Restaurants are short of hands, and much of a waiter's shift goes on carrying. Our customers are restaurants that buy through catering equipment dealers. They need a four-level serving robot that drives itself from kitchen to table and takes cleared dishes back.

Guests and staff take dishes from either side. The robot must notice a dish being set down or taken, avoid people, chair legs and table tops, and show its message to guests ahead and on both sides. Staff give it orders while standing. Anyone can stop it at once, and staff can push it aside when it is switched off. It works indoors on dry floors, among spilled drinks and daily wiping.

| Need | Target or limit |
|---|---|
| Volume | 2,000 a year |
| Payload | 10 kg on each of four levels, 40 kg in all |
| Each level | takes a round 360 mm serving tray, with 140 mm clear above it |
| Sensing | a 200 g glass, set down or taken |
| Aisle | drives and turns round in 700 mm |
| Height | at most 1,400 mm |
| Mass, empty | at most 80 kg |
| Speed | 1.2 m/s |
| Floor | ramps of 1:12, sills of 10 mm |
| Stop from full speed, level dry floor | within 1 m |
| Level push at the top, any direction (after IEC 60950-1) | a fifth of the empty weight without overturning |
| Running time | 8 h |
| Recharge | within 8 h |
| Spill | 0.3 l on any level, with no harm to the electrics |

**Design reasoning**

**What a loaded robot asks of the floor**

1. **Weight.** I aim at 62 kg empty, but my sum over the pieces comes to about 70 kg, so I design for 70. With cargo that is 110 kg, or 1,079 N.

2. **Drive force.** A 1:12 ramp takes 1,079 × sin 4.8° = 90 N, and rolling at 2% about 22 N. On two 170 mm wheels that is 112 / 2 × 0.085 = 4.8 N m each. Stopping from 1.2 m/s in one second takes 110 × 1.2 = 132 N. Down the ramp it is 222 N, or 9.4 N m a wheel. Hub motors of 7 N m rated and 15 N m peak cover both.

**Turning in a 700 mm aisle**

3. **Two driven wheels in the middle, four castors.** The robot turns about its centre. The screen's lower corners reach furthest, 312 mm out, so it sweeps 624 mm. Driven wheels 180 mm further back would put the base's nose 455 mm from the turning centre and sweep over 900 mm.

4. **Motors inside the wheels.** A gearmotor 120 mm long on each axle would reach inward to 77 mm from the middle, but the battery cradle's side is at 85 mm. The hub motor needs no gears, and its spring brake sits on the same shaft. The two 8 N m brakes hold 16 / 0.085 = 188 N, against 90 N on the ramp.

**Keeping grip without losing balance**

5. **Sprung drive wheels.** Six wheels on rigid mounts would leave a driven wheel hanging over any dip. Each one therefore trails on an arm pivoted 125 mm ahead of the axle, with ±6° of swing, or 13 mm at the wheel. The strut spring is shortened by 13 mm at 9.6 N/mm and gives 125 N. It acts 95 mm from the pivot, so the tyre gets 125 × 95 / 125 = 95 N, and the hub and arm add about 41 N.

6. **More grip under cargo.** A stiffer spring would take weight off the castors, which keep this tall body upright. Instead a polyurethane spring aid joins in as the frame sinks, and I estimate 213 N a tyre when loaded. Braking takes about 25 N off each, so the level stop needs a friction of 132 / 376 = 0.35.

7. **Arm and shaft clamp.** The wheel's middle is 70 mm outboard of the arm, so slanted ribs take the twist. At 4,000 a year the arm is die-cast in A380, with the shaft seat milled and the pivot reamed. A steel clamp holds the shaft's flat against the seat.

**Open sides and four weighed trays**

8. **Two pillars, front and back.** Four corner posts would stand where hands reach in. Two aluminium extrusions leave both sides open from 358 to 1,027 mm above the floor. Each has two boxes, 34 × 22 mm with 3 mm walls, worth at least 3,700 mm³ in bending. An estimated 60 N m at a foot, from a push plus the hanging trays, gives at most 16 MPa, against a yield of about 170.

9. **Plates instead of a welded frame.** A 6.35 mm steel chassis, four posts, a 4.76 mm steel deck, the pillars and an aluminium top frame bolt together. Laser-cut holes set the positions, so no welding fixture is needed and nothing warps.

10. **One load cell under each tray.** A tray resting on both pillars would need two cells. A 30 kg single-point cell reads nearly the same wherever the dish stands, and takes 10 kg plus about 2.5 kg of tray. Corner stops 2 mm under the plate take a guest's lean, and an overload screw stands 0.5 mm under the cell.

11. **Middle trays on cast brackets.** They hang on the rear pillar. A 10 kg load and the 2.5 kg tray, 234 mm out, make 29 N m, so each upper M5 screw pulls about 29,000 / 62 / 2 = 234 N, of some 6,000 it can bear. A spare seat lets a customer run three trays with taller gaps.

**Drinks above, electronics below**

12. **A gutter round the bottom tray.** The front and rear linings drip into it, and its floor falls to two drains with hoses through the chassis. The top tray's hollow brim laps over a kerb without touching it, so the weighing stays free. In each bracket a dam and weep holes keep liquid from the tray board.

13. **Battery under the chassis.** Seven kilograms sit low, 35 mm above the floor with the cradle. The pack holds 25.4 × 44.1 = 1,120 Wh. Less the 5% kept for the brake release, that is 133 W for 8 h. It slides out backward once the rear panel and strap are off and the rear castors point straight.

**Seeing, stopping and being pushed**

14. **Sensors and displays.** A planar scanner looks through a 230° slot in the base. It would miss table tops, so three depth cameras look up from the base, and down and ahead from the front pillar. A touchscreen leans at the back, its middle 1,126 mm up, for standing staff; a lit text band runs round the front and sides of the head for guests.

15. **Stop chain.** The button's first contact makes the drive ramp down in 1 s. The second cuts drive power after 1.6 s, which sets the brakes. The third blocks the brake release. That release is a hold-to-run button under the head, live only while the drive is dead.

**Covers that shrink**

16. **Moulded ABS and PC-ABS.** Two thousand sets a year suit moulds, and the bowed walls need them. Gutter, rails, band carrier, rim and trays have 5.6 × 4.5 mm slots pointing at the robot's middle. An M4 screw can shift 0.8 mm there, and 0.3% of unplanned shrinkage over 256 mm is 0.77 mm. Hole tolerances and warmth come on top, so the slots must be longer.

**Making**

- Laser-cut, with bends where needed: chassis, deck, cradle, top frame, sheet brackets, clamps.
- Die-cast: swing arms, tray brackets.
- Extruded and sawn: pillar cores, pivot forks, pillar lights.
- Sawn from bar: posts, cell riser. Turned: pivot pins.
- Blanked: tray plates. Coiled: strut springs. Etched, placed and soldered: circuit boards.
- Moulded: covers, trays, windows, silicone pads.
- Bought: hub motors, castors, dampers, battery and dock, servo drive, computer, scanner, cameras, touchscreen, load cells, LED parts, buttons.

**Leads**

- Motor leads leave the hollow shafts inboard and rise in a slack loop, since the arms move.
- The screen's lead, the head board's supply and the middle trays' leads run in the rear pillar; the two upper cameras' leads use the front one.
- Plugs are keyed or their leads numbered.

**Assembly and service**

1. Fit seam brackets, buffers and forks to the chassis; pin in the drive units from below.
2. Add drive, electronics plate, boards and posts, then castors and cradle from below.
3. Build the deck with charging port, bottom load cell, pillars and stop button; bolt it to posts and struts.
4. Add light ring, gutter, lower rails, linings and tray brackets.
5. Fit the head, pillar covers, band window, rim, screen and ceiling.
6. Close the base shells; slide in the battery; fit strap and rear panel.
7. Screw on plates and trays and lay in the pads, which lift out for washing.

**Check against the brief**

| Target | Verdict |
|---|---|
| Payload, 4 × 10 kg | Load cells, pillars and bracket screws hold by the sums above; cast brackets and plates to be tested |
| 360 mm tray, 140 mm clear | Met: the smallest pad is 421 mm long; the least gap is 160 mm, over the second level |
| 200 g glass | To be tested |
| 700 mm aisle | Met with the present wheels: sweeps 624 mm; to be worked out for the new layout |
| Height | Met: 1,230 mm |
| Mass | Met by estimate, 70 kg; to be weighed; the larger base will add to it |
| 1.2 m/s | Met: 135 rpm on 170 mm wheels; 250 W at 7 N m allows 340 |
| 1:12 ramp | Met for torque, at limited speed; grip and balance to be tested |
| 10 mm sill | To be tested |
| Stop within 1 m | 0.6 m by the ramp, to be tested; missed if the drive ignores the ramp: at least 1.9 + 0.42 = 2.3 m |
| Push of a fifth, 137 N | Missed |
| 8 h running | To be tested |
| Recharge | Met with an 8 A charger, bought separately: 44.1 Ah / 8 A = 5.5 h, plus the taper |
| Spill | To be tested |
| Volume | Processes suit it; not costed |
| Anyone can stop it at once | Missed: one button, 296 mm up at the back |
| Avoid people, chair legs, table tops | Ahead, to be tested; missed when backing |
| Pushed aside when off | Rolling takes about 22 N loaded; the freed motors' drag is to be measured |
| Daily wiping | To be tested: some cleaners crack PC and PC-ABS |

**Trade-offs, and what must change before release**

The model doesn't have these changes yet: it still shows the present wheel layout, base, arm seat walls, slots and single stop button, and has no separate speed watch or rear sensor.

- **Push.** With the rear castors swivelled inward, the robot withstands at best 687 × 0.162 / 1.23 = 90 N. Sideways, the drive wheels allow at best 123 N. For 137 N the rear castors would have to stand about 265 mm back, and at their present spacing their wheels alone, swivelled outward, would then sweep over 700 mm. The wheels need a new layout, under a larger base, that keeps every tipping edge 1,230 / 5 = 246 mm from the centre of mass, however the castors point. Whether more or smaller castors can do so within the 700 mm turn has to be worked out; small ones climb sills worse.
- **Ramps.** I limit the controller to 0.6 m/s on slopes, and to 0.2 m/s when it backs down them. Nothing looks backward, so it needs a sensor there before it backs by itself. Wet floors are outside the rating.
- **Sills.** Loaded, the front castors need about 300 N to climb 10 mm from rest. The motors can give it but the tyres may slip, so it needs a run-up. Stopped against a sill it has none, so the new layout needs larger front castors or more load on the tyres.
- **Stop chain.** If the drive ignores the ramp, the robot runs at least 1.6 × 1.2 = 1.9 m before the brakes act. A watch on the speed that doesn't rely on the drive must then cut the power early enough for the brakes, which need at least 110 × 1.2² / 2 / 188 = 0.42 m, to stop it within 1 m. Such a stop is harsher than the ramp, so grip and sliding dishes need a test.
- **Stop button.** People ahead or beside can't reach it at once. More are needed at hand height, within reach from every side.
- **Arm seat.** I estimate 146 MPa on a 12 mm step, against a yield of 160. This needs an early test. A tenth in hand is too little for a casting that holds wheel and brake: its seat needs thicker walls, sized for repeated steps, at some cost in weight.
- **Long tubs.** A 660 mm clearing tub laid across overhangs both sides and needs a wider aisle. Buyers have yet to be asked about it.

design.py (build123d, millimetres) builds the pieces and their assembly, and ends with product, the parts list, where each made piece names the folder of its shop programs. Its other words: bodies: what moves as one, the first standing still; joins: how the copies of a body hold; joints: a tree, each at 0 in the pose drawn; stops: copies that meet at the end of a range; loops: pins that close a linkage; rolls: how it runs on the floor; springs: their two ends; order: each copy with the way it comes from, and how far; show: about six seconds of the product at work; along: threaded on before the wire is fixed; bends: pressed aside as the other moves; carries: the load of its use; yearly: how many are made in a year; spec: the ratings, loads, sizes and flows of such a product; drives: what moves each axis; tools: tool points with their payload; harnesses: wires and cables with their ends, holds and runs, cut to length. Part 1 of 4:

FILE: design.py
"""Four-level serving robot. It drives toward +x; the screen and the stop button are at its back."""
import functools
import math

from build123d import *


# Stock sheet
T15, T23, T30, T48, T64, T79 = 1.52, 2.28, 3.04, 4.76, 6.35, 7.94
CLEAR = {3: 3.4, 4: 4.5, 5: 5.5, 6: 6.6, 8: 9}  # ISO 273 clearance holes
CSK = {3: 6.72, 4: 8.96, 5: 11.2}  # ISO 10642 countersunk heads
PITCH = {3: 0.5, 4: 0.7, 5: 0.8, 6: 1, 8: 1.25}  # ISO 261 coarse threads
TAP_DRILL = {3: 2.5, 4: 3.3, 5: 4.2, 6: 5, 8: 6.8}

# Plan: a rounded square with bowed sides. Profiles are rows (offset from the plan, height, edge radius).
HALF_LENGTH, HALF_WIDTH = 275, 267.5
END_R, SIDE_R, CORNER_R = 700, 900, 200
HEAD_NOSE = 8  # the head stands this much further forward
WALL, THIN, SEAM = 3, 2.5, 0.3
WALL_R, THIN_R, ROOT_R = WALL / 2, THIN / 2, 0.6  # inside corners of moulded walls, and roots of ribs

# Levels
CHASSIS_Z = 130
CHASSIS_TOP = CHASSIS_Z + T64
DECK_TOP = 324
DECK_Z = DECK_TOP - T48
SILL, LINTEL = 358, 1027  # lower and upper edge of the side openings
RAIL_H, FOOT_H = 15, 16
FRAME_Z = 1059
FRAME_TOP = FRAME_Z + T48
BAND_Z, BAND_TOP, BAND_LEAN, RIM_TOP = 1049, 1090, 7, 1109

# Base
SKIRT_Z, SKIRT_R, SKIRT_LIP = 17, 45, 10
BLISTER_Z, BLISTER_R, BLISTER_H, BLISTER_SLOPE = 108, 95, 2, 40  # the raised round over each wheel
SHOULDER_Z, WAIST_Z, WAIST_IN = 240, 288, 11
SLOT_X, SLOT_Z, SLOT_TOP, SLOT_SWEEP, SLOT_RAMP = 158, 238, 274, 25, (90, 18)  # the scanner sees 230 degrees
SCANNER_X = 195
LOW_LUGS = [(-130, 223)]
SIDE_SCREW_X, SIDE_SCREW_Y, SIDE_WELL = 130, 247, 22  # the sunk screw ahead of each wheel
TOP_LUGS, INSERT_L = [(-108, 195), (108, 195)], 4
HATCH_HALF = 95  # the rear panel, behind which battery and fuses lie
SEAM_W, SEAM_H, SEAM_FOOT, SEAM_HOLES, SEAM_HOLES_Z, SEAM_FOOT_X = 36, 67, 28, 20, (16, 59), 20  # the bracket behind each upright seam
FINGERS_Z, FINGER_STEP, FINGER_L, FINGER_W = (294, 308), 3.5, 8, 6
PORT_W, PORT_H, PORT_R = 84, 42, 14
PORT_X, PORT_Z, PORT_IN, PORT_LEAN = -41, 263, 5.3, 13
FLAP_PIN, PANEL_UP = (-6.5, -7.2), 4  # up and out from the port's middle
PORT_DEPTH, PORT_EARS, FLAP_EYE, KNUCKLE_W = 30, 66, 3.1, 3
FLAP_WASHER, FLAP_SQUEEZE = 1.5, 0.4  # two rubber washers keep the flap where it is put
WINDOW_W, WINDOW_H, LOW_WINDOW_Z, HIGH_WINDOW_Z = 64, 70, 191, 982

# White frame
BODY_IN, EDGE_R, HORN_R = 5, 14, 50
PILLAR_HALF, PILLAR_DRAFT, RAIL_END = 122, 4, 178
FEET_X, FOOT_W, FOOT_IN = (-140, 0, 140), 26, 35
COVER_SCREW_Y, COVER_SCREW_Z = 86, (395, 640, 865, 1005)
LIGHT_Z, LIGHT_TOP, LIGHT_W, LIGHT_D = 417, 982, 14, 11
BAND_END_X, BAND_END_Y, BAND_END_YAW, BAND_END_LEAN, MATRIX_END_X = -258, 134.5, 24, 25, -145
CARRIER_IN, MATRIX_LEAD_X = 14, -135
SHRINK_SLOT = (5.6, CLEAR[4])  # lets a large moulding shrink 0.3% more or less between its screws
RING_TOP = SILL - RAIL_H - 0.8  # the light ring's gate stubs clear the covers that overhang it
RIM_LEG_LEAN = 4
GATE_POCKET, GATE_HOLE, LINING_GATE_Z = (8, 12, 0.7), 8, 720  # room for the gate stubs of front cover and linings
GATE_TAB, GATE_TURN, GATE_STUB, BACK_GATE = (4.4, 9, 3), 95, 5, (0, 85)  # where band window and screen back are gated, clear of their seats
POD_W, POD_H, POD_X, POD_DEPTH, STOP_X, STOP_Z = 96, 77, 274, 12.5, 264, 296
POD_Z = SILL - RAIL_H - SEAM - POD_H / 2
STOP_WELL, STOP_SCREWS = (76, 58), [(-226, -39), (-226, 39)]  # 23 mm for a finger on each side of the head
RELEASE_AT, RELEASE_WELL, RELEASE_SINK = (-25, -175), 36, 4  # the brake release, under the fingers of a hand that pushes the head

# Screen
SCREEN_W, SCREEN_H, SCREEN_T, SCREEN_R, SCREEN_TILT, CHIN = 244, 230, 24, 20, 25, 26
SCREEN_X, SCREEN_Z, NECK_X, NECK_HALF = -243.5, 1126, -205, 123.6
GLASS_T, BEZEL, MODULE_W, MODULE_H, MODULE_T, MODULE_UP = 2, 5, 224, 172, 11, 2
VESA = 75  # VESA 75
BACK_SCREWS, BACK_POSTS = [(-90, 101), (90, 101)], [(-50, 62), (50, 62)]  # the posts' screws end 1 mm short of the display
SCREEN_FEET = [(-219, y) for y in (-92, -74, 74, 92)]

# Trays
TRAY_L, TRAY_W, TRAY_H, TRAY_CORNER, TRAY_R = 460, 480, 10, 60, 9
TRAY_IN = HALF_WIDTH - TRAY_W / 2
TRAY_GAP, TOP_TRAY_BACK = 1.5, -203
DRIP_IN, BRIM_W, BRIM_H, KERB_IN, KERB_H = 12, 10.5, 6.5, 6.5, 8  # the top tray's hollow brim laps over a kerb on the rim
NECK_SEAL = (5, 238, 3)  # as squeezed
GUTTER_OUT, GUTTER_IN, GUTTER_T, GUTTER_TOP = 20.5, 30, 2.5, SILL - FOOT_H  # its walls, inside the outlines of body and tray
GUTTER_Z, DRIP_Z, DOME_D, DOME_TOP, PEDESTAL_D = DECK_TOP + THIN, GUTTER_TOP + 1, 14.5, DECK_TOP + 8.5, 9.5
GUTTER_FLOOR, GUTTER_FALL, GUTTER_WAY = GUTTER_Z + 3, 0.9, 130  # each half of its floor falls toward a drain
DRAINS, DRAIN_D, SPIGOT_L, HOSE_D, HOSE_L = [(-172, -199), (-172, 199)], 12.5, 24, 16, 200
RING_STRIP_Z, RING_STRIP_W, RING_STRIP_T, RING_STRIP_END = 327, 12, 2, 106
LIP_H, LIP_HALF = 26, 72
RIB_H, RIB_T = 2, 1.8
TRAY_SCREWS = [(x, y) for x in (-120, 120) for y in (-135, 135)]
PAD_T, PAD_IN, TOP_PAD_IN, PAD_PITCH = 2.5, 10, 14.5, 12
CELL_L, CELL_W, CELL_H, CELL_HOLES = 130, 30, 22, (106, 15)
CELL_RELIEF, OVERLOAD_X, OVERLOAD_GAP = 2, 40, 0.5
DOWEL_X, DOWEL_IN, DOWEL_TIGHT, DOWEL_FREE = (44, 61), 4, 2.98, 3.02  # a dowel and a diamond pin at each end of a cell keep its tray square
DIAMOND_D, DIAMOND_LAND = 2.98, 0.8  # the two holes may lie 0.08 nearer or further apart than the pins
CORNER_STOP_SPAN, CORNER_GAP, STUD_L = (140, 260), 2, 6  # a plate sags 0.6 there under 10 kg set 100 off its middle
RISER_W, RISER_H, RISER_DOWEL = 31.75, 19.05, 26
RISER_PIN, RISER_PIN_HOLE = 3.98, (4.02, 4.3, 3.8, 4.8)  # the larger head of the riser's diamond pin is shut in over the top frame; its hole as reamed and as drilled
CORNER_STOP_L, TOP_STOP_L = CELL_H - CORNER_GAP, round(RISER_H) + CELL_H - CORNER_GAP
SEATS = (DECK_TOP, 563, 785, FRAME_TOP + RISER_H)  # where each load cell stands
TRAY_RISE = CELL_H + T64 + RIB_H
PLATE_L, PLATE_W, PLATE_R = 280, 310, 12
PLATE_WAIST, PLATE_BAY, BAY_R = (-72, 92, 80), 90, 25  # four bays leave a stiff middle (back, front, half width) and an arm to each screw
BRACKET_W, BRACKET_TIP, BRACKET_END, BRACKET_H = 96, 46, 84, 18
FLANGE_W, FLANGE_T, FLANGE_UP, FLANGE_DOWN = 130, 6, 26, 44
OUTRIGGER_W, KEEL_H, DAM_X, DAM_H, DUCT_W = 14, 26, -206, 21, 17  # the dam is higher than the trough's sides
WEEPS = [(x, s * y) for x, y in ((-218, 13.2), (-218, 32), (-196, 10), (-150, 30)) for s in (-1, 1)] + [(-105, 0), (25, 0)]
BRACKET_FLOOR, SPARE_SEAT = 5.5, sum(SEATS[1:3]) / 2  # with three trays, one bracket moves to the spare seat
BRACKET_SEATS = (SEATS[1], SEATS[2], SPARE_SEAT)
LEAD_Z, LEAD_HOLE, CORE_LEAD_HOLE = 8, 11, 20  # the tray's lead through bracket and core
CEILING_SCREWS = [(x, y) for x in (-150, 150) for y in (-150, 150)]
LAMP_X, LENS_D = -155, 28

# Pillar core
CORE_X, CORE_D, CORE_WEB, CORE_PAD = TRAY_L / 2 + TRAY_GAP + THIN, 22, 4, 7
PAD_Y, BOX_Y, BOX_END, WING_END = 20, 38, 72, 95
CORE_PORT_X, CORE_PORT_Y = CORE_X + CORE_D / 2, (BOX_Y + BOX_END) / 2
BRACKET_SCREWS, BRACKET_THREAD = [(s * CORE_PORT_Y, z) for s in (-1, 1) for z in (18, -35)], 11.5
COVER_HOLE = 3.8  # for a 3.5 mm screw

# Running gear
# The frame stands on four sprung castors. Each drive wheel trails on a swing arm, which a coil-over strut presses down with 95 N.
# Under cargo a spring aid in the strut joins in, so that the tyres carry two fifths of the weight, empty or laden.
WHEEL_D, TYRE_W, TRACK, RIM_D = 170, 45, 440, 142  # as wide apart as the skirt allows, so that the treads just peep out
AXLE_Z = WHEEL_D / 2
SHAFT_D, SHAFT_FLATS, SHAFT_END = 17, 14, -94
ROTOR_D, BACK_IRON, MAGNET_T, AIR_GAP, TOOTH_L = 136, 3, 2.2, 0.8, 20  # a steel ring closes the flux behind the hub's magnets
MAGNET_R = ROTOR_D / 2 - BACK_IRON - MAGNET_T
HUB_BEARING, HUB_BEARINGS_Z, HUB_BOSS_Z = (17, 35, 10), (-23, 9), -25.5  # 6003-2RS
BRAKE_D, BRAKE_BORE, BRAKE_DISC_D, BRAKE_COIL, BRAKE_PINS = 88, 34, 72, (66, 40, 12), (40, 3)
BRAKE_MAGNET_Z, BRAKE_ARMATURE_Z, BRAKE_DISC_Z, BRAKE_PLATE_Z = (-56, -38.5), (-38.5, -34.5), (-34.4, -29.4), (-29.3, -26.3)
ARM_Y, ARM_W, ARM_BOSS_W, ARM_SWING = 150, 26, 29.6, 6  # the wheel goes 13 mm up and down
PIVOT_X, PIVOT_Z, PIVOT_R = 125, 48, 12  # low and far ahead, so that braking takes little load off the tyre
STRUT_X, STRUT_Z, HORN_BOSS_R = 30, 138.5, 8
ARM_RIB, ARM_DECK, TAIL_T = 4.5, 101, 15
ARM_SEAT_T, ARM_SEAT_R = 5, 3  # floor and corners of the shaft's seat
ARM_KNOTS = [(37.5, 132), (72, 103), (74, 65.5), (102.5, 76), (113, 48.5)]  # cored where ribs meet
CLAMP_GAP, CLAMP_L, CLAMP_SCREW_X, CLAMP_THREAD = 0.5, 50, 16.5, 14
CLAMP_Z = AXLE_Z - SHAFT_FLATS / 2
PIN_D, PIN_PLAY, PIN_HEAD, PIN_GROOVE, BUSH_D, BUSH_L = 12, 0.04, (15, 3), (9, 1.3), 14, 12
BUSH_OVERSIZE = 0.08  # pressed into an H7 bore
FORK_W, FORK_T, FORK_BASE, FORK_L, FORK_HOLES = 32, 7, 10, 50, (30, 18)
FORK_X = PIVOT_X + PIVOT_R - FORK_L / 2
PIN_GRIP = FORK_W + 2 * FORK_T + 0.4
PIN_L = PIN_GRIP + 4.5
BUFFER_D, BUFFER_H, BUFFER_X = 15, 10, -56
DAMPER_L, DAMPER_D, DAMPER_MOUTH, EYE_W, EYE_D, DAMPER_COLLAR, PISTON_Z = 155, 24, 51, 12, 18, 19, (72, 78)
DAMPER_OUT, DAMPER_IN = 10.7, 14.3  # its stroke from where it is drawn; run out, it ends the arm's fall
DAMPER_Y, DAMPER_TOP = ARM_Y + (ARM_BOSS_W + EYE_W) / 2, STRUT_Z + DAMPER_L
SPRING_D, SPRING_WIRE, SPRING_COILS, SPRING_FREE, SPRING_L = 34, 3.8, 8, 93, 80  # 9.6 N/mm
COLLAR_D, COLLAR_H, COLLAR_Z, SPRING_PILOT = 36, 8, DAMPER_COLLAR + SPRING_L, 2
REAR_CASTOR, FRONT_CASTOR = (-182, 126), (193, 100)  # as far out as the wheels can swivel inside the skirt
CASTOR_D, CASTOR_W, CASTOR_TREAD, CASTOR_TRAIL, CASTOR_HOLES = 75, 25, 8, 20, (52, 52)
CASTOR_PLATE, CASTOR_T, CASTOR_JAW, CASTOR_STEEL, CASTOR_CROWN = 64, 2, 28, 2.5, -14
LINK_PIN, LINK_STUD, LINK_SWING = (28, -82), (8, -69), (-2.5, 8.5)  # the castor's wheel gives 7 mm, and reaches 2 down into a dip
CASTOR_SPRING_AT, CASTOR_SPRING, CASTOR_CUP = (-14, -50), (24, 17), -19
POST_D, POST_THREAD, POSTS = 19.05, 23, [(95, -92), (95, 92), (-222, -112), (-222, 112)]

# Electrics
BATTERY, BATTERY_X, BATTERY_PLAY = (224, 164, 92), 2, 0.5  # with its cradle it stays above the skirt's edge
CRADLE_Z = CHASSIS_Z - BATTERY_PLAY - BATTERY[2] - T23
BATTERY_Z, BATTERY_BACK, BATTERY_PAD = CRADLE_Z + T23, BATTERY_X - BATTERY[0] / 2, 3.5  # a 5 mm foam pad, as squeezed
STRAP_X, STRAP_Z, STRAP_W, STRAP_SCREW_Y = BATTERY_BACK - BATTERY_PAD, 113, 20, 92
CRADLE_FLANGE, CRADLE_SCREWS = 70, [(x, y) for x in (-60, 60) for y in (-94, 94)]
BATTERY_FRONT, GUARD_H = BATTERY_BACK + BATTERY[0], 60  # the cradle's front wall guards most of the nose
DOCK, DOCK_NOSE, DOCK_Z, DOCK_FLANGE, DOCK_SCREWS = (60, 20, 24), (56, 14, 8), 72, (84, 5.5), [(-36, 0), (36, 0)]
BATTERY_LEADS = [(133, -20), (133, 20)]  # data, power; ahead of the battery, which leaves backward
SHELF_POST_L, SHELF_POSTS = 60, [(x, y) for x in (-129, 129) for y in (-45, 45)]
SHELF_Z = CHASSIS_TOP + SHELF_POST_L
SHELF_TOP, SHELF_BACK, SHELF_FRONT, SHELF_W, SHELF_TAB = SHELF_Z + T30, -216, 238, 156, 60
STANDOFF_L, BOARD_T = 10, 1.6
POWER_BOARD, POWER_X = (94, 140), -165
CONTROL_BOARD, CONTROL_X = (76, 120), -70
HEAD_BOARD, HEAD_BOARD_AT = (110, 64), (-70, 90)
TRAY_BOARD, TRAY_BOARD_HOLES, TRAY_BOARD_UP, LAMP_DROP = (62, 32), [(-25, -12), (25, 12)], 7, 20
COMPUTER, COMPUTER_X, COMPUTER_HOLES = (120, 110, 42), 40, (96, 122)
COMPUTER_PORTS, COMPUTER_PORT_Z = (25, 2, -22, -46), 18
COMPUTER_SOCKETS = {-1: ("USB-A", "JST XH 2", "USB-C", "barrel"), 1: ("USB-A",) * 4}  # right and left side
SOCKET_SIZES = {"USB-A": (12.5, 5.1, 0.5), "USB-C": (8.4, 2.6, 1.2), "JST XH 2": (7.5, 5.8, 0.3), "barrel": (6, 6, 2.9)}
DRIVE, DRIVE_X, DRIVE_HOLES = (66, 190, 34), -190, (80, 110)
SPEAKER_AT, SPEAKER_HOLES, FAN_AT, FAN_HOLES = (195, 36), 53, (195, -36), 50
SCANNER_HOLES, CAMERA, CAMERA_HOLES = 40, (52, 17, 11), 24
CAMERA_Z, CAMERA_STEP, CAMERA_TILT, CAMERA_LEAD = 972, 15, 35, (29.5, -8.5, 5.5)
SOCKET_X, SOCKET_FLATS, BUTTON_X = 13, 18.5, -16
TIE_H = 5

# Cargo
TUB, TUB_AT, TUB_TURN = (400, 660, 94), [(2, 19), (-4, 19)], -2.8
JUGS = [(-18, 35), (141, 35)]

ON_FLOOR = (Align.CENTER, Align.CENTER, Align.MIN)
HANGING = (Align.CENTER, Align.CENTER, Align.MAX)
CUT, KEEP = Mode.SUBTRACT, Mode.INTERSECT
SIDES = (-1, 1)  # right, left


def sin(degrees):
    return math.sin(math.radians(degrees))


def cos(degrees):
    return math.cos(math.radians(degrees))


def tan(degrees):
    return math.tan(math.radians(degrees))


def grid(width, height, x=0, y=0):
    """The four corners of a hole pattern."""
    return [(x + a * width / 2, y + b * height / 2) for a in SIDES for b in SIDES]


SCREEN = Plane((SCREEN_X, 0, SCREEN_Z), (0, -1, 0), (-cos(SCREEN_TILT), 0, sin(SCREEN_TILT)))
PORT_YAW = math.degrees(math.asin(PORT_X / (SIDE_R - PORT_IN)))
PORT = Plane(Pos(0, SIDE_R - HALF_WIDTH, PORT_Z) * Rot(0, 0, PORT_YAW) * Pos(0, PORT_IN - SIDE_R) * Rot(90 - PORT_LEAN, 0, 0))


def path(rows, closed=True):
    """Lines and arcs through rows (x, y) or (x, y, corner radius)."""
    points, corners = [Vector(r[0], r[1]) for r in rows], []
    for k, (row, p) in enumerate(zip(rows, points)):
        if len(row) < 3:
            corners.append([p])
            continue
        a, b = (points[k - 1] - p).normalized(), (points[(k + 1) % len(rows)] - p).normalized()
        half = a.get_angle(b) / 2
        reach = row[2] / tan(half)
        corners.append([p + a * reach, p + (a + b).normalized() * (row[2] / sin(half) - row[2]), p + b * reach])
    edges = []
    for k, corner in enumerate(corners):
        if len(corner) == 3:
            edges.append(Edge.make_three_point_arc(*corner))
        if closed or k < len(rows) - 1:
            edges.append(Edge.make_line(corner[-1], corners[(k + 1) % len(rows)][0]))
    return edges


def shape(rows):
    """The face inside such a path."""
    area = sum(a[0] * b[1] - b[0] * a[1] for a, b in zip(rows, [*rows[1:], rows[0]]))
    return Face(Wire(path(rows if area > 0 else rows[::-1])))


def both_ways(rows):
    """Rows and their mirror image about x = 0."""
    return [*rows, *((-r[0], *r[1:]) for r in reversed(rows))]


def prism(rows, plane, start, end):
    return Solid.extrude(plane.offset(start) * shape(rows), plane.z_dir * (end - start))


def turned(rows):
    """A profile of rows (radius, z) revolved about z."""
    return Solid.revolve(Plane.XZ * shape(rows), 360, Axis.Z)


def block(x=(-400, 400), y=(-400, 400), z=(-100, 1400)):
    return Solid.make_box(*(abs(b - a) for a, b in (x, y, z)), Plane((min(x), min(y), min(z))))


def rounded(width, height, radius, x=0, y=0):
    return shape([(x + a * width / 2, y + b * height / 2, radius) for a, b in ((1, -1), (1, 1), (-1, 1), (-1, -1))])


def plug(width, height, radius, z0, z1, draft=1.5, x=0, y=0):
    """A rounded block of that size at z0, which narrows toward z1 by its draft."""
    less = abs(z1 - z0) * tan(draft)
    return Solid.make_loft([(Pos(0, 0, z) * rounded(width - 2 * d, height - 2 * d, radius - d, x, y)).outer_wire() for z, d in ((z0, 0), (z1, less))], True)


def peg(diameter, z0, z1, draft=0.0):
    """A round boss or hole of that diameter at z0, which narrows toward z1."""
    return turned([(0, z0), (diameter / 2, z0), (diameter / 2 - abs(z1 - z0) * tan(draft), z1), (0, z1)])


def corner_centre(half_length):
    end, side = Vector(half_length - END_R, 0), Vector(0, HALF_WIDTH - SIDE_R)
    span, way = (side - end).length, (side - end).normalized()
    along = ((END_R - CORNER_R) ** 2 - (SIDE_R - CORNER_R) ** 2 + span**2) / (2 * span)
    return end + way * along + Vector(-way.Y, way.X) * math.sqrt((END_R - CORNER_R) ** 2 - along**2)


def plan(offset=0, nose=0):
    """The robot's outline from above: eight tangent arcs."""
    half = HALF_LENGTH + nose / 2
    c = corner_centre(half)
    a, b = math.degrees(math.asin(c.Y / (END_R - CORNER_R))), math.degrees(math.acos(c.X / (SIDE_R - CORNER_R)))
    arcs = [(half - END_R, 0, END_R, -a, a), (c.X, c.Y, CORNER_R, a, b), (0, HALF_WIDTH - SIDE_R, SIDE_R, b, 180 - b), (-c.X, c.Y, CORNER_R, 180 - b, 180 - a)]
    return Face(Wire([Edge.make_three_point_arc(*((nose / 2 + s * (x + (r + offset) * cos(t)), s * (y + (r + offset) * sin(t))) for t in (t0, (t0 + t1) / 2, t1)))
                      for s in (1, -1) for x, y, r, t0, t1 in arcs]))


def plan_y(x, offset):
    """How far the plan's side lies out at x."""
    c = corner_centre(HALF_LENGTH)
    if abs(x) < c.X * (SIDE_R + offset) / (SIDE_R - CORNER_R):
        return HALF_WIDTH - SIDE_R + math.sqrt((SIDE_R + offset) ** 2 - x**2)
    return c.Y + math.sqrt((CORNER_R + offset) ** 2 - (abs(x) - c.X) ** 2)


def tray_plan(back, front, wider=0):
    with BuildSketch() as outline:
        add(plan(wider - TRAY_IN))
        with Locations(((back + front) / 2, 0)):
            Rectangle(front - back, 2 * TRAY_W, mode=KEEP)
        fillet([v for v in outline.vertices() if min(abs(v.X - back), abs(v.X - front)) < 0.01], TRAY_CORNER)
    return outline.face()


BODY, HEAD = plan(), plan(nose=HEAD_NOSE)
TRAY, TOP_TRAY = tray_plan(-TRAY_L / 2, TRAY_L / 2), tray_plan(TOP_TRAY_BACK, HALF_LENGTH)
FEET = [(x, s * round(plan_y(x, -FOOT_IN))) for s in SIDES for x in FEET_X]
RIM_FEET = [(x, s * round(plan_y(x, -FOOT_IN - TRAY_GAP - KERB_IN))) for s in SIDES for x in (-105, 105)]


def ring(outline, rows, filled=False):
    """A profile of rows (offset, z, radius) swept round an outline."""
    skin, lids = [], ([], [])
    for edge in outline.edges():
        start, way = edge @ 0, edge % 0
        turn = 1 if start.cross(way).Z > 0 else -1
        out = Vector(way.Y, -way.X) * turn
        across = Plane(start, out, out.cross(Vector(0, 0, 1)))
        for line in path(rows, not filled):
            if edge.geom_type == GeomType.LINE:
                skin.append(Face.extrude(across * line, way * edge.length))
            else:
                skin.append(Face.revolve(across * line, math.degrees(edge.length / edge.radius), Axis(edge.arc_center, (0, 0, turn))))
        for lid, row in zip(lids, (rows[0], rows[-1])):
            points = [edge @ t + (edge % t).cross(Vector(0, 0, turn * row[0])) + Vector(0, 0, row[1]) for t in (0, 0.5, 1)]
            lid.append(Edge.make_line(points[0], points[2]) if edge.geom_type == GeomType.LINE else Edge.make_three_point_arc(*points))
    return Solid(Shell(skin + [Face(Wire(lid)) for lid in lids if filled])).fix()


def drum(outline, rows):
    """The solid inside such a profile, flat at its first and last row."""
    return ring(outline, rows, True)


def hoop(outline, inner, outer, z0, z1):
    return ring(outline, [(inner, z0), (outer, z0), (outer, z1), (inner, z1)])


def edges_on(part, *solids):
    """The edges of a part that lie on the skin of all these solids."""
    skins = [solid.shell() for solid in solids]
    return part.edges().filter_by(lambda e: all(skin.distance_to(e @ 0.5) < 0.01 for skin in skins))


# ---------------------------------------------------------------- Base covers


@functools.cache
def base_skin(d):
    """The base's outer body, d under its surface."""
    low = d * tan(PORT_LEAN / 2)
    return drum(BODY, [(-60, SKIRT_Z + d), (-d, SKIRT_Z + d, SKIRT_R - d), (-d, SHOULDER_Z - low, 12 - d), (-WAIST_IN - d, WAIST_Z - low, 20 + d), (-WAIST_IN - d, DECK_Z - 1 + d), (-WAIST_IN - WALL - d, DECK_Z + d)])


@functools.cache
def base_side(d, side):
    """The same with that side's wheel blister."""
    rim = BLISTER_R - d / sin(BLISTER_SLOPE)
    with BuildPart() as body:
        add(base_skin(d - BLISTER_H))
        add(Pos(0, side * (HALF_WIDTH + BLISTER_H), BLISTER_Z) * Rot(-90 * side, 0, 90 * side) * peg(2 * (rim + 20 / tan(BLISTER_SLOPE)), -20, 3, 90 - BLISTER_SLOPE), mode=KEEP)
        add(base_skin(d))
    return body.part


def rear_seam(side):
    """On the flat behind a seam of the rear panel, x outward."""
    c = corner_centre(HALF_LENGTH)
    yaw = math.degrees(math.asin((HATCH_HALF - c.Y) / CORNER_R))
    return Pos(-c.X, side * c.Y, CHASSIS_TOP) * Rot(0, 0, 180 - side * yaw) * Pos(CORNER_R - WALL - 1, 0)


SEAMS = [*(rear_seam(s) for s in SIDES), Pos(HALF_LENGTH - END_R + math.sqrt((END_R - WALL) ** 2 - SEAM_W**2 / 4), 0, CHASSIS_Z) * Rot(180, 0, 0)]
SIDE_BRACKETS = [Pos(SIDE_SCREW_X - SEAM_HOLES / 2, s * (SIDE_SCREW_Y - WALL), CHASSIS_Z) * Rot(0, 0, 90 * s) * Rot(180, 0, 0) for s in SIDES]
SIDE_SCREWS = {s: Pos(SIDE_SCREW_X, s * SIDE_SCREW_Y, CHASSIS_Z - SEAM_HOLES_Z[0]) * Rot(-90 * s, 0, 0) for s in SIDES}
SEAM_FEET = [[place * Pos(-SEAM_FOOT_X, s * SEAM_HOLES / 2, T30) for s in SIDES] for place in SEAMS + SIDE_BRACKETS]


def on_wall(place, y, z):
    """Where a screw into a seam bracket leaves the wall, z outward."""
    start = (place * Pos(0, y, z)).position
    return place * Pos(BODY.outer_wire().distance_to((start.X, start.Y, 0)), y, z) * Rot(0, 90, 0)


SEAM_SCREWS = [on_wall(place, s * SEAM_HOLES / 2, z) for place in SEAMS for s in SIDES for z in SEAM_HOLES_Z]
HATCH_SCREWS = [p for p in SEAM_SCREWS if p.position.X < 0 and abs(p.position.Y) < HATCH_HALF]
SHELL_SCREWS = {s: [p for p in SEAM_SCREWS if s * p.position.Y > (0 if p.position.X > 0 else HATCH_HALF)] for s in SIDES}


def scanner_slot(d, side):
    """The wedge that the scanner looks through, d larger."""
    wires = []
    for y in (-10, HALF_WIDTH + 10):
        back, floor, roof = SLOT_X - y * tan(SLOT_SWEEP), SLOT_Z - y * tan(1) - d, SLOT_TOP + y * tan(1) + d
        wall = back - d / cos(SLOT_SWEEP)
        rows = [(back + 300, floor), (back + SLOT_RAMP[0], floor, 200), (wall, floor + SLOT_RAMP[1] + d / 5, 12 + d), (wall, roof, 5 + d), (back + 300, roof)]
        wires.append((Plane.XZ.offset(-side * y) * shape(rows)).outer_wire())
    return Solid.make_loft(wires, True)


def facing_front(x, z):
    return Plane((x, 0, z), (0, 1, 0), (1, 0, 0))


def seam_opening(width, height, place):
    """A rounded opening across the seam of the two shells, with draft toward each."""
    low = height / 2 - width / 2 * tan(0.7)
    return prism([(0, -height / 2), (width / 2, -low, 8), (width / 2, low, 8), (0, height / 2), (-width / 2, low, 8), (-width / 2, -low, 8)], place, -20, 5)


def hatch(d=0):
    """What the rear panel takes of the base, d smaller."""
    top = POD_Z - POD_H / 2 - d
    return prism([(0, top), *both_ways([(HATCH_HALF - d, top - HATCH_HALF * tan(0.7)), (HATCH_HALF - d, 0)])], Plane.YZ, -300, -200)


def underside():
    return drum(BODY, [(-SKIRT_LIP, 0), (-SKIRT_LIP, 60)])


def base_openings(side):
    openings = [underside(),
                Pos(SCANNER_X, 0) * peg(50, SLOT_Z - 10, SLOT_TOP - 8),  # the scanner's head comes through
                seam_opening(WINDOW_W, WINDOW_H + 0.8, facing_front(HALF_LENGTH, LOW_WINDOW_Z)),
                Rot(0, 0, 180) * seam_opening(POD_W + 2 * SEAM, POD_H + 20, facing_front(POD_X, POD_Z)), hatch()]
    port = PORT * plug(PORT_W - 1, PORT_H - 1, PORT_R - 0.5, 1, -6, -30)  # widens inward, for the flap's heel
    return openings + [port] * (side < 0)


@functools.cache
def base_moulding(side):
    def bar(width, thick, y0, y1):
        """Hangs under z = 0, and grows toward the wall by its draft."""
        return Solid.make_loft([(Plane.XZ.offset(-side * y) * shape(both_ways([(width / 2 + (y - y0) * tan(1), 0), (width / 2 + (y - y0) * tan(1), -thick - (y - y0) * tan(0.6))]))).outer_wire() for y in (y0, y1)], True)

    nose = HALF_LENGTH - WAIST_IN - WALL
    fingers = [Pos(nose, 0, z + side * FINGER_STEP) * Rot(-90 * side, 0, 0) for z in FINGERS_Z]
    with BuildPart() as well:
        add(peg(SIDE_WELL, 0, 20, -3))
        fillet(well.edges().group_by(Axis.Z)[0], WALL_R)
    with BuildPart() as room:
        add(base_side(WALL, side))
        for recess in (scanner_slot(WALL, side), SIDE_SCREWS[side] * peg(SIDE_WELL + 4, -WALL, 20, -3)):
            add(recess, mode=CUT)
            fillet(edges_on(room, recess, base_side(WALL, side)), WALL_R)
        add(rear_seam(side) * block((0, 10)), mode=CUT)
        for places, width, thick, top in ((LOW_LUGS, 14, WALL, CHASSIS_Z), (TOP_LUGS, 9, INSERT_L, DECK_Z)):
            for x, y in places:  # lugs under chassis and deck
                add(Pos(x, 0, top) * bar(width, thick - 6 * tan(0.6), y - 6, HALF_WIDTH), mode=CUT)
        with Locations(fingers):
            add(plug(2 * FINGER_W, 2, 0.5, 0, 110, -0.5), mode=CUT)
    with BuildPart() as shell:
        add(base_side(0, side))
        add(block(y=(side * SEAM / 2, side * 400)), mode=KEEP)
        add(scanner_slot(0, side), mode=CUT)
        add(room.part, mode=CUT)
        add(base_openings(side), mode=CUT)
        add(SIDE_SCREWS[side] * well.part, mode=CUT)
        with Locations(fingers):  # ribs that reach behind the other shell and keep the two flush
            add(plug(FINGER_W - 0.4, 1.9, 0.5, SEAM, -FINGER_L, 2, x=-FINGER_W / 2 + 0.1))
    return shell.part


def base_shell(side):
    with BuildPart() as shell:
        add(base_moulding(side))
        with Locations([(x, side * y) for x, y in LOW_LUGS]):
            add(peg(CLEAR[4], CHASSIS_Z - 5, CHASSIS_Z + 1), mode=CUT)
        with Locations([(x, side * y) for x, y in TOP_LUGS]):
            add(peg(4, DECK_Z - 8, DECK_Z + 1), mode=CUT)
        add(SIDE_SCREWS[side] * peg(CLEAR[4], 0, -WALL), mode=CUT)
        with Locations(SHELL_SCREWS[side]):
            add(countersink(CLEAR[4], CSK[4]), mode=CUT)
    return shell.part


def make_base_shell_right():
    return base_shell(-1)


def make_base_shell_left():
    return base_shell(1)


def rear_panel_moulding():
    with BuildPart() as room:
        add(base_skin(WALL))
        add([rear_seam(s) * block((0, 10)) for s in SIDES], mode=CUT)
    with BuildPart() as panel:
        add(base_skin(0))
        add(hatch(SEAM), mode=KEEP)
        add(room.part, mode=CUT)
        add(underside(), mode=CUT)
    return panel.part


def make_rear_panel():
    with BuildPart() as panel:
        add(rear_panel_moulding())
        with Locations(HATCH_SCREWS):
            add(countersink(CLEAR[4], CSK[4]), mode=CUT)
    return panel.part


def flap_moulding():
    """In the port's own frame: x along the hinge, y up, z outward."""
    up, out = FLAP_PIN
    with BuildPart() as flap:
        add(PORT.location.inverse() * base_skin(0))
        add(plug(PORT_W - 1.2, PORT_H - 1.6, PORT_R - 0.3, -4.5, 1, 1, y=0.2), mode=KEEP)
        add(PORT.location.inverse() * base_skin(THIN), mode=CUT)
        with GridLocations(PORT_EARS - 2 * (T23 + FLAP_WASHER - FLAP_SQUEEZE) - KNUCKLE_W, 0, 2, 1):  # knuckles
            add(plug(KNUCKLE_W, 7, 1, -1.8, out - 3.5, 1, y=up))
        with GridLocations(PORT_EARS - 1.4, 0, 2, 1):  # stops that come down on the bracket's ears
            add(plug(2.2, 10, 0.4, -1.8, out - 8, 0.6, y=up + 8.8))
        add(plug(16, 5, 2, -6, 2, 0, y=PORT_H / 2), mode=CUT)  # nail notch
    return flap.part


def make_charging_flap():
    with BuildPart() as flap:
        add(flap_moulding())
        add(Plane.YZ * Pos(*FLAP_PIN) * peg(FLAP_EYE, -40, 40), mode=CUT)
    return flap.part


def bow(depth):
    """What lies that deep under the bowed front; z outward."""
    return Pos(0, 0, -END_R) * Rot(90, 0, 0) * peg(2 * (END_R - depth), -100, 100)


def make_camera_window():
    """Bowed like the wall that it is glued behind.."""
    with BuildPart() as flange:
        add(plug(WINDOW_W + 8, WINDOW_H + 8, 12, -7, 0))
        add(bow(WALL), mode=KEEP)
    with BuildPart() as hollow:
        add(plug(WINDOW_W - 4, WINDOW_H - 4, 6, -8, 0, 2))
        add(bow(2), mode=KEEP)
    with BuildPart() as window:
        add(plug(WINDOW_W - SEAM, WINDOW_H - SEAM, 8, -7, 1))
        add(bow(0), mode=KEEP)
        add(flange.part)
        add(bow(WALL + 1.6), mode=CUT)
        add(hollow.part, mode=CUT)
    return window.part


def foot_zones(feet, width=FOOT_W):
    return [block((x - width / 2, x + width / 2), (y - 45, y + 45)) for x, y in feet]


def shrink_slots(places, z0, z1, draft=0.0):
    """Screw slots that point at the robot's middle, and narrow from z0 toward z1.."""
    with BuildPart() as slots:
        with BuildSketch(Plane.XY.offset(z0)):
            with Locations([Pos(x, y) * Rot(0, 0, math.degrees(math.atan2(y, x))) for x, y in places]):
                SlotOverall(*SHRINK_SLOT)
        extrude(amount=z1 - z0, taper=draft)
    return slots.part


def lugs(outline, outer, z):
    """Six tabs that the side rails' screws clamp.."""
    with BuildPart() as tabs:
        add(drum(outline, [(outer, z), (outer, z + THIN)]))
        add(drum(BODY, [(-FOOT_IN - 7, z - 1), (-FOOT_IN - 7, z + 5)]), mode=CUT)
        add(Compound(foot_zones(FEET)), mode=KEEP)
        add(shrink_slots(FEET, z - 1, z + 5), mode=CUT)
    return tabs.part


def make_light_ring():
    low = DECK_Z + SEAM
    with BuildPart() as light:
        add(ring(BODY, [(-8, low), (-6, RING_TOP), (-8.5, RING_TOP), (-10.4, DECK_TOP + 1), (-10.3, low)]))
        add(lugs(BODY, -9, DECK_TOP))
        add(block((-400, 0), (-POD_W / 2 - SEAM, POD_W / 2 + SEAM)), mode=CUT)
    return light.part


def make_stop_pod():
    """Holds the stop button at the foot of the rear pillar; z outward from its face."""
    well = STOP_X - POD_X
    with BuildPart() as hollow:
        add(plug(POD_W - 2 * THIN, POD_H - 2 * THIN, 5.5, -POD_DEPTH, -THIN, 3))
        fillet(hollow.edges().group_by(Axis.Z)[-1], 1.5)
    with BuildPart() as pod:
        add(plug(POD_W, POD_H, 8, -POD_DEPTH, 0, 3))
        fillet(pod.edges().group_by(Axis.Z)[-1], 4)
        add(hollow.part, mode=CUT)
        add(plug(STOP_WELL[0] + 2 * THIN, STOP_WELL[1] + 2 * THIN, 12 + THIN, -1, well - THIN, 3))  # the button's well
        fillet(pod.edges(Select.NEW), THIN_R)
        fillet(pod.faces().sort_by_distance((0, 0, well - THIN))[0].edges(), THIN_R + THIN)
        add(plug(*STOP_WELL, 12, 0, well, 3), mode=CUT)
        fillet(pod.edges(Select.LAST).group_by(Axis.Z)[0], THIN_R)
        add(Pos(0, STOP_Z - POD_Z) * peg(22.3, 0, -30), mode=CUT)  # IEC 60947-5-1 panel hole
    return pod.part


def under_fall(z):
    """All that lies under the left half of the gutter's floor, if that is at z by the drain."""
    return Pos(*DRAINS[1], z) * Rot(0, 0, GUTTER_WAY) * Rot(0, GUTTER_FALL, 0) * block((-700, 200), z=(-50, 0))


def gutter_outline(rows):
    """The solid inside a profile of the gutter's outer wall, which steps in round both pillar cores."""
    with BuildPart() as inside:
        add(drum(BODY, [(d - GUTTER_OUT, z) for d, z in rows]))
        with GridLocations(2 * (CORE_X - SEAM + 40), 0, 2, 1):
            add(drum(rounded(80, 2 * WING_END + 2, 1.5), [(-d, z) for d, z in rows]), mode=CUT)
    return inside.part


def dome(d):
    """Over the screw of a rear post, d larger."""
    r, top = DOME_D / 2 + d, DOME_TOP + d
    return Pos(*POSTS[3]) * turned([(0, GUTTER_Z), (r, GUTTER_Z), (r - (top - GUTTER_Z) * tan(3), top, THIN_R + d), (0, top)])


def gutter_channel():
    """Its left half."""
    with BuildPart() as channel:
        add(gutter_outline([(-GUTTER_T - 0.3, GUTTER_Z), (-GUTTER_T, GUTTER_TOP - 2), (0, GUTTER_TOP + 1)]))
        add(drum(TRAY, [(GUTTER_T - GUTTER_IN + 0.3, GUTTER_Z), (GUTTER_T - GUTTER_IN, GUTTER_TOP + 1)]), mode=CUT)
        add([block(y=(-400, -10)), under_fall(GUTTER_FLOOR), dome(GUTTER_T)], mode=CUT)
        with Locations(FEET):  # pedestals as high as the brim keep the rails' screws dry
            add(peg(PEDESTAL_D, GUTTER_Z, GUTTER_TOP, 1), mode=CUT)
        fillet(edges_on(channel, under_fall(GUTTER_FLOOR)), THIN_R)
    return channel.part


def make_gutter():
    """Lies under the gap round the bottom tray, and leads spills through two hoses to the floor. Its white outer wall carries and backs the ring's LEDs.."""
    below, middle = under_fall(GUTTER_FLOOR - GUTTER_T), drum(TRAY, [(0.3 - GUTTER_IN, GUTTER_Z), (-GUTTER_IN, GUTTER_TOP)])
    with BuildPart() as hollow:
        add(gutter_outline([(0.25 - GUTTER_T, DECK_TOP), (-GUTTER_T - 0.1, GUTTER_TOP)]))
        add(below & block(y=(-10, 400)), mode=KEEP)
        with Locations(FEET):
            add(peg(PEDESTAL_D, GUTTER_TOP, DECK_TOP, 1), mode=CUT)
        fillet(edges_on(hollow, below), ROOT_R)
    with BuildPart() as gutter:
        add(gutter_outline([(-0.2, GUTTER_Z), (0, GUTTER_TOP)]))
        split(bisect_by=Plane.ZX)
        add([middle, hollow.part], mode=CUT)
        fillet(edges_on(gutter, below, middle), THIN_R + GUTTER_T)
        add([gutter_channel(), dome(0)], mode=CUT)
        with Locations(DRAINS[1]):
            add(peg(DRAIN_D, GUTTER_Z + 1, GUTTER_Z - SPIGOT_L, 0.5))
            fillet(gutter.edges(Select.NEW), THIN_R)
            add(peg(DRAIN_D - 3, GUTTER_FLOOR + 1, GUTTER_Z - SPIGOT_L, 0.5), mode=CUT)
        add(shrink_slots(FEET, GUTTER_TOP, GUTTER_Z, -0.6), mode=CUT)
        mirror(about=Plane.XZ)
    return gutter.part


def make_drain_hose():
    with BuildPart() as hose:
        add(tube(HOSE_D, 12, -HOSE_L, 0))
    return hose.part


# ---------------------------------------------------------------- White frame


def make_side_rail():
    """The lower left rail, with the opening's edge at z = 0. All four are alike."""
    inner = TRAY_GAP - TRAY_IN
    rows = [(-BODY_IN, -RAIL_H), (-BODY_IN - 0.2, 0, EDGE_R), (inner + 0.2, 0, 1.5), (inner - 0.1, -FOOT_H), (inner + THIN + 0.2, -FOOT_H),
            (inner + THIN, -THIN, 1), (-BODY_IN - THIN - 0.2, -THIN, EDGE_R - THIN), (-BODY_IN - THIN, -RAIL_H)]
    with BuildPart() as rail:
        add(ring(BODY, rows))
        add(lugs(BODY, inner + 1, -FOOT_H))
        add(block(y=(RAIL_END + SEAM, 400)), mode=KEEP)
    return rail.part


def side_openings(d=0):
    """The two openings beside the front pillar, d larger."""
    rows = [(-d, SILL - d, HORN_R + d), (300, SILL - d), (300, LINTEL + d), (-d, LINTEL + d, HORN_R + d)]
    left = Pos(TRAY_L / 2, PILLAR_HALF) * Rot(0, 0, -PILLAR_DRAFT) * prism(rows, Plane.YZ, -200, 150)
    return [left, left.mirror(Plane.XZ)]


@functools.cache
def pillar_skin(d):
    """The front pillar's outer body, d under its surface; the rear one is the same, turned round."""
    with BuildPart() as pillar:
        add(drum(BODY, [(-BODY_IN - d, SILL - RAIL_H - d), (-BODY_IN - d, LINTEL + RAIL_H + d)]))
        add(block((150 - d, 400), (-RAIL_END - 15, RAIL_END + 15)), mode=KEEP)
        add(side_openings(d), mode=CUT)
        surface = plan(-BODY_IN - d).outer_wire()
        middles = [(e, e @ 0.5) for e in pillar.edges()]
        fillet([e for e, m in middles if surface.distance_to((m.X, m.Y, 0)) < 0.01 and abs(m.Y) > 100 and SILL - d - 0.1 < m.Z < LINTEL + d + 0.1], EDGE_R - d)
    return pillar.part


COVER_SCREWS = [(s * COVER_SCREW_Y, z) for z in COVER_SCREW_Z for s in SIDES]

@functools.cache
def make_rear_pillar_cover():
    lining = TRAY_GAP + THIN + SEAM
    with BuildPart() as hollow:
        add(pillar_skin(WALL))
        with Locations([Plane.YZ * Pos(*p) for p in COVER_SCREWS]):  # bosses onto the core's wings
            add(peg(7, CORE_X + WALL, HALF_LENGTH, -0.7), mode=CUT)
            add(peg(2.8, CORE_X + WALL, CORE_X + 26, 0.5))
    with BuildPart() as cover:
        add(pillar_skin(0))
        add(block(y=(-RAIL_END, RAIL_END)), mode=KEEP)
        add(hollow.part, mode=CUT)
        add(drum(TRAY, [(lining, 300), (lining, 1100)]), mode=CUT)
        for s in SIDES:  # notches for the pillar lights
            add(block((200, CORE_X + LIGHT_W + SEAM), (s * 108, s * 130), (LIGHT_Z - SEAM, LIGHT_TOP + SEAM)), mode=CUT)
    return cover.part


def make_front_pillar_cover():
    with BuildPart() as cover:
        add(make_rear_pillar_cover())
        add(facing_front(HALF_LENGTH - BODY_IN, HIGH_WINDOW_Z) * plug(WINDOW_W, WINDOW_H, 8, -8, 5, 0), mode=CUT)
    return cover.part


def countersink(hole=COVER_HOLE, head=6.8):
    """For a countersunk head flush with z = 0."""
    return turned([(0, 1), (head / 2 + 1, 1), (hole / 2, (hole - head) / 2), (hole / 2, -12), (0, -12)])


@functools.cache
def make_front_lining():
    back, low, top = TRAY_GAP + THIN, DRIP_Z + 2, LINTEL + RAIL_H
    with BuildPart() as lining:
        add(ring(TRAY, [(TRAY_GAP, DRIP_Z), (TRAY_GAP + 1, DRIP_Z), (back, low), (back, top), (TRAY_GAP, top)]))  # its foot drips into the gutter
        add(block((0, 400), (-RAIL_END, RAIL_END)), mode=KEEP)
        add(side_openings(), mode=CUT)
        with Locations([Pos(CORE_X - THIN, y, z) * Rot(0, -90, 0) for y, z in COVER_SCREWS]):
            add(countersink(), mode=CUT)
    return lining.part


def make_rear_lining():
    with BuildPart() as lining:
        add(make_front_lining())
        for seat in BRACKET_SEATS:  # the tray brackets come through
            add(facing_front(CORE_X, seat + (FLANGE_UP - FLANGE_DOWN) / 2) * plug(FLANGE_W + 2, FLANGE_UP + FLANGE_DOWN + 2, 2, -6, 2, 0), mode=CUT)
    return lining.part


def pillar_light_section():
    return [(-LIGHT_W / 2, 0, 0.5), (LIGHT_W / 2, 0, 0.5), (LIGHT_W / 2, LIGHT_D, 2), (-LIGHT_W / 2, LIGHT_D, 2)], both_ways([(LIGHT_W / 2 - 1.5, 1.5, 0.8), (LIGHT_W / 2 - 1.5, LIGHT_D - 1.5, 0.8)])


def make_pillar_light():
    outside, inside = pillar_light_section()
    with BuildPart() as light:
        with BuildSketch():
            add(shape(outside))
            add(shape(inside), mode=CUT)
        extrude(amount=LIGHT_TOP - LIGHT_Z)
    return light.part


# ---------------------------------------------------------------- Head


def neck_notch():
    return block((-400, 0), (-NECK_HALF, NECK_HALF))


def make_band_carrier():
    """The white ledge under the text band, and the wall that carries the LED matrix."""
    low, wall = LINTEL + RAIL_H + SEAM, -CARRIER_IN
    rows = [(wall - 2.6, low), (-5, low), (0, BAND_Z - 2.5), (-0.1, BAND_Z), (-3, BAND_Z, ROOT_R), (-3.3, BAND_Z + 2), (-4.6, BAND_Z + 2), (-5, low + WALL, 1),
            (wall, low + WALL, 1), (wall - 0.5, BAND_TOP), (wall - 2.5, BAND_TOP), (wall - 3, FRAME_Z - 1)]
    with BuildPart() as carrier:
        add(ring(HEAD, rows))
        add(lugs(HEAD, wall - 1.5, FRAME_Z - THIN))
        fillet(carrier.edges(Select.NEW).filter_by(lambda e: e.length > THIN), THIN_R)
        with Locations(FEET):  # bosses down to the rails' feet
            add(peg(PEDESTAL_D, FRAME_Z - 1, LINTEL + FOOT_H, 1))
            fillet(carrier.edges(Select.NEW).group_by(Axis.Z)[0], THIN_R)
        add(shrink_slots(FEET, FRAME_Z - 1, LINTEL + FOOT_H, -0.6), mode=CUT)
        add(plug(*GATE_POCKET[:2], 1, low, low + GATE_POCKET[2], 10, x=HALF_LENGTH - BODY_IN - GATE_POCKET[0] / 2), mode=CUT)
        add(Pos(MATRIX_LEAD_X, 0, BAND_TOP) * prism(both_ways([(6, -16, 2), (7, 1)]), Plane.XZ, -300, 0), mode=CUT)  # way for the matrix's lead
        add(neck_notch(), mode=CUT)
    return carrier.part


def behind_band(gap=0):
    """The wedge between the band's slanted ends, which are cut square to its wall."""
    right, left = (Pos(BAND_END_X, s * BAND_END_Y, BAND_Z) * Rot(0, 0, -s * BAND_END_YAW) * Rot(-s * BAND_END_LEAN, 0, 0) * block((-400, 600), (-s * gap, -s * 600), (-400, 400)) for s in SIDES)
    return right & left & block(z=(BAND_Z - 50, BAND_Z + 120))


GATE_TABS = [Pos(HALF_LENGTH + HEAD_NOSE - BAND_LEAN - THIN, 0, BAND_TOP),
             *(Pos(HEAD_NOSE / 2, s * (HALF_WIDTH - SIDE_R), BAND_TOP) * Rot(0, 0, s * GATE_TURN) * Pos(SIDE_R - BAND_LEAN - THIN, 0) for s in SIDES)]


def make_band_window():
    with BuildPart() as band:
        add(ring(HEAD, [(0, BAND_Z), (-BAND_LEAN, BAND_TOP), (-BAND_LEAN - THIN, BAND_TOP), (-THIN, BAND_Z)]))
        add(behind_band(), mode=CUT)
        with Locations(GATE_TABS):  # under the rim's hollow
            add(plug(*GATE_TAB[:2], ROOT_R, 0, -GATE_TAB[2]))
    return band.part


def rim_legs():
    """Where the rim's inner wall goes down to its four feet.."""
    return [plug(FOOT_W - 2, 50, 2, FRAME_Z, RIM_TOP, -RIM_LEG_LEAN, x, y) for x, y in RIM_FEET]


def make_upper_rim():
    foot, well, kerb = 0.5 - BAND_LEAN, -KERB_IN, THIN - KERB_IN - 0.2
    with BuildPart() as hollow:
        add(drum(HEAD, [(foot - WALL, BAND_TOP), (foot - WALL - 2.5, RIM_TOP - WALL, 10), (-50, RIM_TOP - WALL)]))
    with BuildPart() as between_feet:
        add(drum(TOP_TRAY, [(well + 5, FRAME_Z), (well + 5, RIM_TOP - 10)]))
        add(rim_legs(), mode=CUT)
    with BuildPart() as cheeks:  # white corners behind the band's slanted ends
        add(ring(HEAD, [(0, BAND_Z), (foot, BAND_TOP), (foot - WALL, BAND_TOP), (-THIN, BAND_Z)]))
        add(behind_band(SEAM), mode=KEEP)
    with BuildPart() as neck:  # the rim goes on across it, and under the screen's back
        add(block((-400, NECK_X + SEAM), (-NECK_HALF, NECK_HALF)))
        add(block((NECK_X - NECK_SEAL[0], 0), (-NECK_SEAL[1] / 2, NECK_SEAL[1] / 2)), mode=CUT)
    with BuildPart() as rim:
        add(drum(HEAD, [(foot, BAND_TOP), (foot - 3, RIM_TOP, 13), (-50, RIM_TOP)]))
        add(hollow.part, mode=CUT)
        add(drum(TOP_TRAY, [(well - 20, FRAME_TOP), (kerb - 0.7, FRAME_TOP, THIN_R + THIN), (kerb, RIM_TOP - WALL, WALL_R), (kerb + WALL, RIM_TOP - WALL),
                            (kerb + WALL, RIM_TOP), (kerb, RIM_TOP, ROOT_R), (kerb - 0.3, RIM_TOP + KERB_H)]))
        add(drum(TOP_TRAY, [(well - 20, FRAME_TOP + THIN), (well - 0.9, FRAME_TOP + THIN, THIN_R), (well, RIM_TOP + KERB_H)]), mode=CUT)
        add(drum(TOP_TRAY, [(well - 16.5, FRAME_Z), (well - 16.5, RIM_TOP)]), mode=CUT)
        add(between_feet.part, mode=CUT)
        add(cheeks.part)
        add(neck.part, mode=CUT)
        add(shrink_slots(RIM_FEET, FRAME_Z, FRAME_TOP + 5), mode=CUT)
    return rim.part


def make_neck_seal():
    with BuildPart() as foam:
        Box(*NECK_SEAL, align=ON_FLOOR)
    return foam.part


def make_ceiling():
    """Closes the head from below."""
    edge, high = TRAY_GAP - 0.6, FRAME_Z - LINTEL
    with BuildPart() as ceiling:
        add(drum(TRAY, [(-20, 0), (edge - 0.2, 0, 2), (edge, 8)]))
        add(drum(TRAY, [(-20, THIN), (edge - THIN, THIN, 1), (edge - THIN + 0.3, 9)]), mode=CUT)
        with Locations(CEILING_SCREWS):
            add(peg(21, 1, high, 2))
            fillet(ceiling.edges(Select.NEW), THIN_R)
            fillet(ceiling.edges().group_by(Axis.Z)[-1], THIN_R + THIN)
            add(peg(16, 0, high - THIN, 2), mode=CUT)
            fillet(ceiling.edges(Select.LAST).group_by(Axis.Z)[-1], THIN_R)
        add(shrink_slots(CEILING_SCREWS, 0, high), mode=CUT)
        with Locations((LAMP_X, 0)):
            add(peg(LENS_D - 8, 0, THIN), mode=CUT)
        with Locations(RELEASE_AT):  # a dish leads the finger to the brake release, and keeps knocks off it
            add(peg(RELEASE_WELL + THIN, THIN, RELEASE_SINK + THIN, 60))
            add(peg(RELEASE_WELL, 0, RELEASE_SINK, 60), mode=CUT)
            add(peg(16.2, 0, RELEASE_SINK + THIN), mode=CUT)
    return ceiling.part


def make_lamp_lens():
    with BuildPart() as lens:
        Cylinder(LENS_D / 2, 2, align=ON_FLOOR)
    return lens.part


def screen_skin(d):
    """Screen, neck and chin as one body, d under the surface, in the screen's frame: y up the glass, z out of it."""
    wires = []
    for depth in (d, 110):
        wide, chin = depth * tan(1) - d, depth * tan(CHIN) - d / cos(CHIN)
        wires.append((Pos(0, 0, -depth) * rounded(SCREEN_W + 2 * wide, SCREEN_H + wide + chin, SCREEN_R + wide, y=(wide - chin) / 2)).outer_wire())
    return Solid.make_loft(wires, True)


def behind_screen(d=0):
    """All that lies ahead of the back of screen and neck, moved in by d."""
    top = SCREEN.from_local_coords((0, SCREEN_H, d - SCREEN_T))
    knee = top.Z - (top.X - NECK_X + d) / tan(SCREEN_TILT)
    rows = [(top.X, top.Z), (NECK_X - d, knee, 30 + d), (NECK_X - d, 850), (100, 850), (100, top.Z)]
    return SCREEN.location.inverse() * prism(rows, Plane.XZ, -200, 200)


def make_screen_housing():
    ledge = GLASS_T + 2
    with BuildPart() as hollow:
        add(screen_skin(WALL))
        add(block(z=(-ledge, 0)), mode=CUT)
        with Locations(BACK_SCREWS):  # bosses
            add(peg(7, THIN - SCREEN_T, 0, -0.7), mode=CUT)
            add(peg(2.8, THIN - SCREEN_T, -ledge, 0.5))
    with BuildPart() as housing:
        add(screen_skin(0))
        fillet(housing.edges().group_by(Axis.Z)[-1], 2)
        add(hollow.part, mode=CUT)
        add(behind_screen(), mode=CUT)
        add(SCREEN.location.inverse() * drum(BODY, [(SEAM - BODY_IN, 850), (SEAM - BODY_IN, LINTEL + RAIL_H + SEAM)]), mode=CUT)
        add(plug(SCREEN_W - 2 * (BEZEL - SEAM), SCREEN_H - 2 * (BEZEL - SEAM), SCREEN_R - BEZEL + SEAM, -GLASS_T, 1, -2), mode=CUT)
        add(plug(MODULE_W + 1, MODULE_H + 1, 2, -ledge - 0.5, 0, 0, y=MODULE_UP), mode=CUT)
    return housing.part


def make_screen_back():
    with BuildPart() as back:
        add(screen_skin(WALL + SEAM))
        add(behind_screen(THIN), mode=KEEP)
        add(behind_screen(), mode=CUT)
        add(SCREEN.location.inverse() * block(z=(0, RIM_TOP + NECK_SEAL[2])), mode=CUT)
        with Locations(BACK_POSTS):  # posts onto the screen's bracket
            add(peg(7.5, 1 - SCREEN_T, -MODULE_T - T48, 1))
        with Locations(BACK_GATE):
            add(peg(GATE_STUB, 1 - SCREEN_T, -MODULE_T - T48, 3))
        for places, hole in ((BACK_SCREWS, COVER_HOLE), (BACK_POSTS, CLEAR[3])):
            with Locations([Pos(x, y, -SCREEN_T) * Rot(180, 0, 0) for x, y in places]):
                add(countersink(hole), mode=CUT)
    return back.part


# ---------------------------------------------------------------- Trays


def front_lip():
    return prism(both_ways([(LIP_HALF + 30, TRAY_H - 4), (LIP_HALF, LIP_H, 20)]), Plane.YZ, 0, 400)


def tray(shell):
    """A dish with its ribs and screw wells; the floor's underside is z = 0."""
    with BuildPart() as dish:
        add(shell)
        with BuildSketch():  # ribs that lie on the plate
            with GridLocations(0, 90, 1, 3):
                Rectangle(380, RIB_T)
            with GridLocations(80, 0, 3, 1):
                Rectangle(RIB_T, 430)
        extrude(amount=-RIB_H, taper=2)
        with Locations(TRAY_SCREWS):  # screw wells under the pad
            add(peg(19, 0, -RIB_H, 20))
            add(peg(12, WALL, THIN - RIB_H, 10), mode=CUT)
        add(shrink_slots(TRAY_SCREWS, -RIB_H, WALL), mode=CUT)
        with GridLocations(*CELL_HOLES, 2, 2):  # room for the heads of the load cell's screws
            add(peg(12, 0, 1.6, 15), mode=CUT)
    return dish.part


def make_tray():
    with BuildPart() as dish:
        add(drum(TRAY, [(-20, 0), (-0.3, 0, TRAY_R), (0, TRAY_H)]))
        add(drum(TRAY, [(-20, WALL), (-WALL - 0.2, WALL, TRAY_R - WALL), (-WALL, TRAY_H)]), mode=CUT)
        add(ring(TRAY, [(x - DRIP_IN, z) for x, z in both_ways([(RIB_T / 2, 0), (RIB_T / 2 - 0.2, -RIB_H)])]))  # drip edge
    return tray(dish.part)
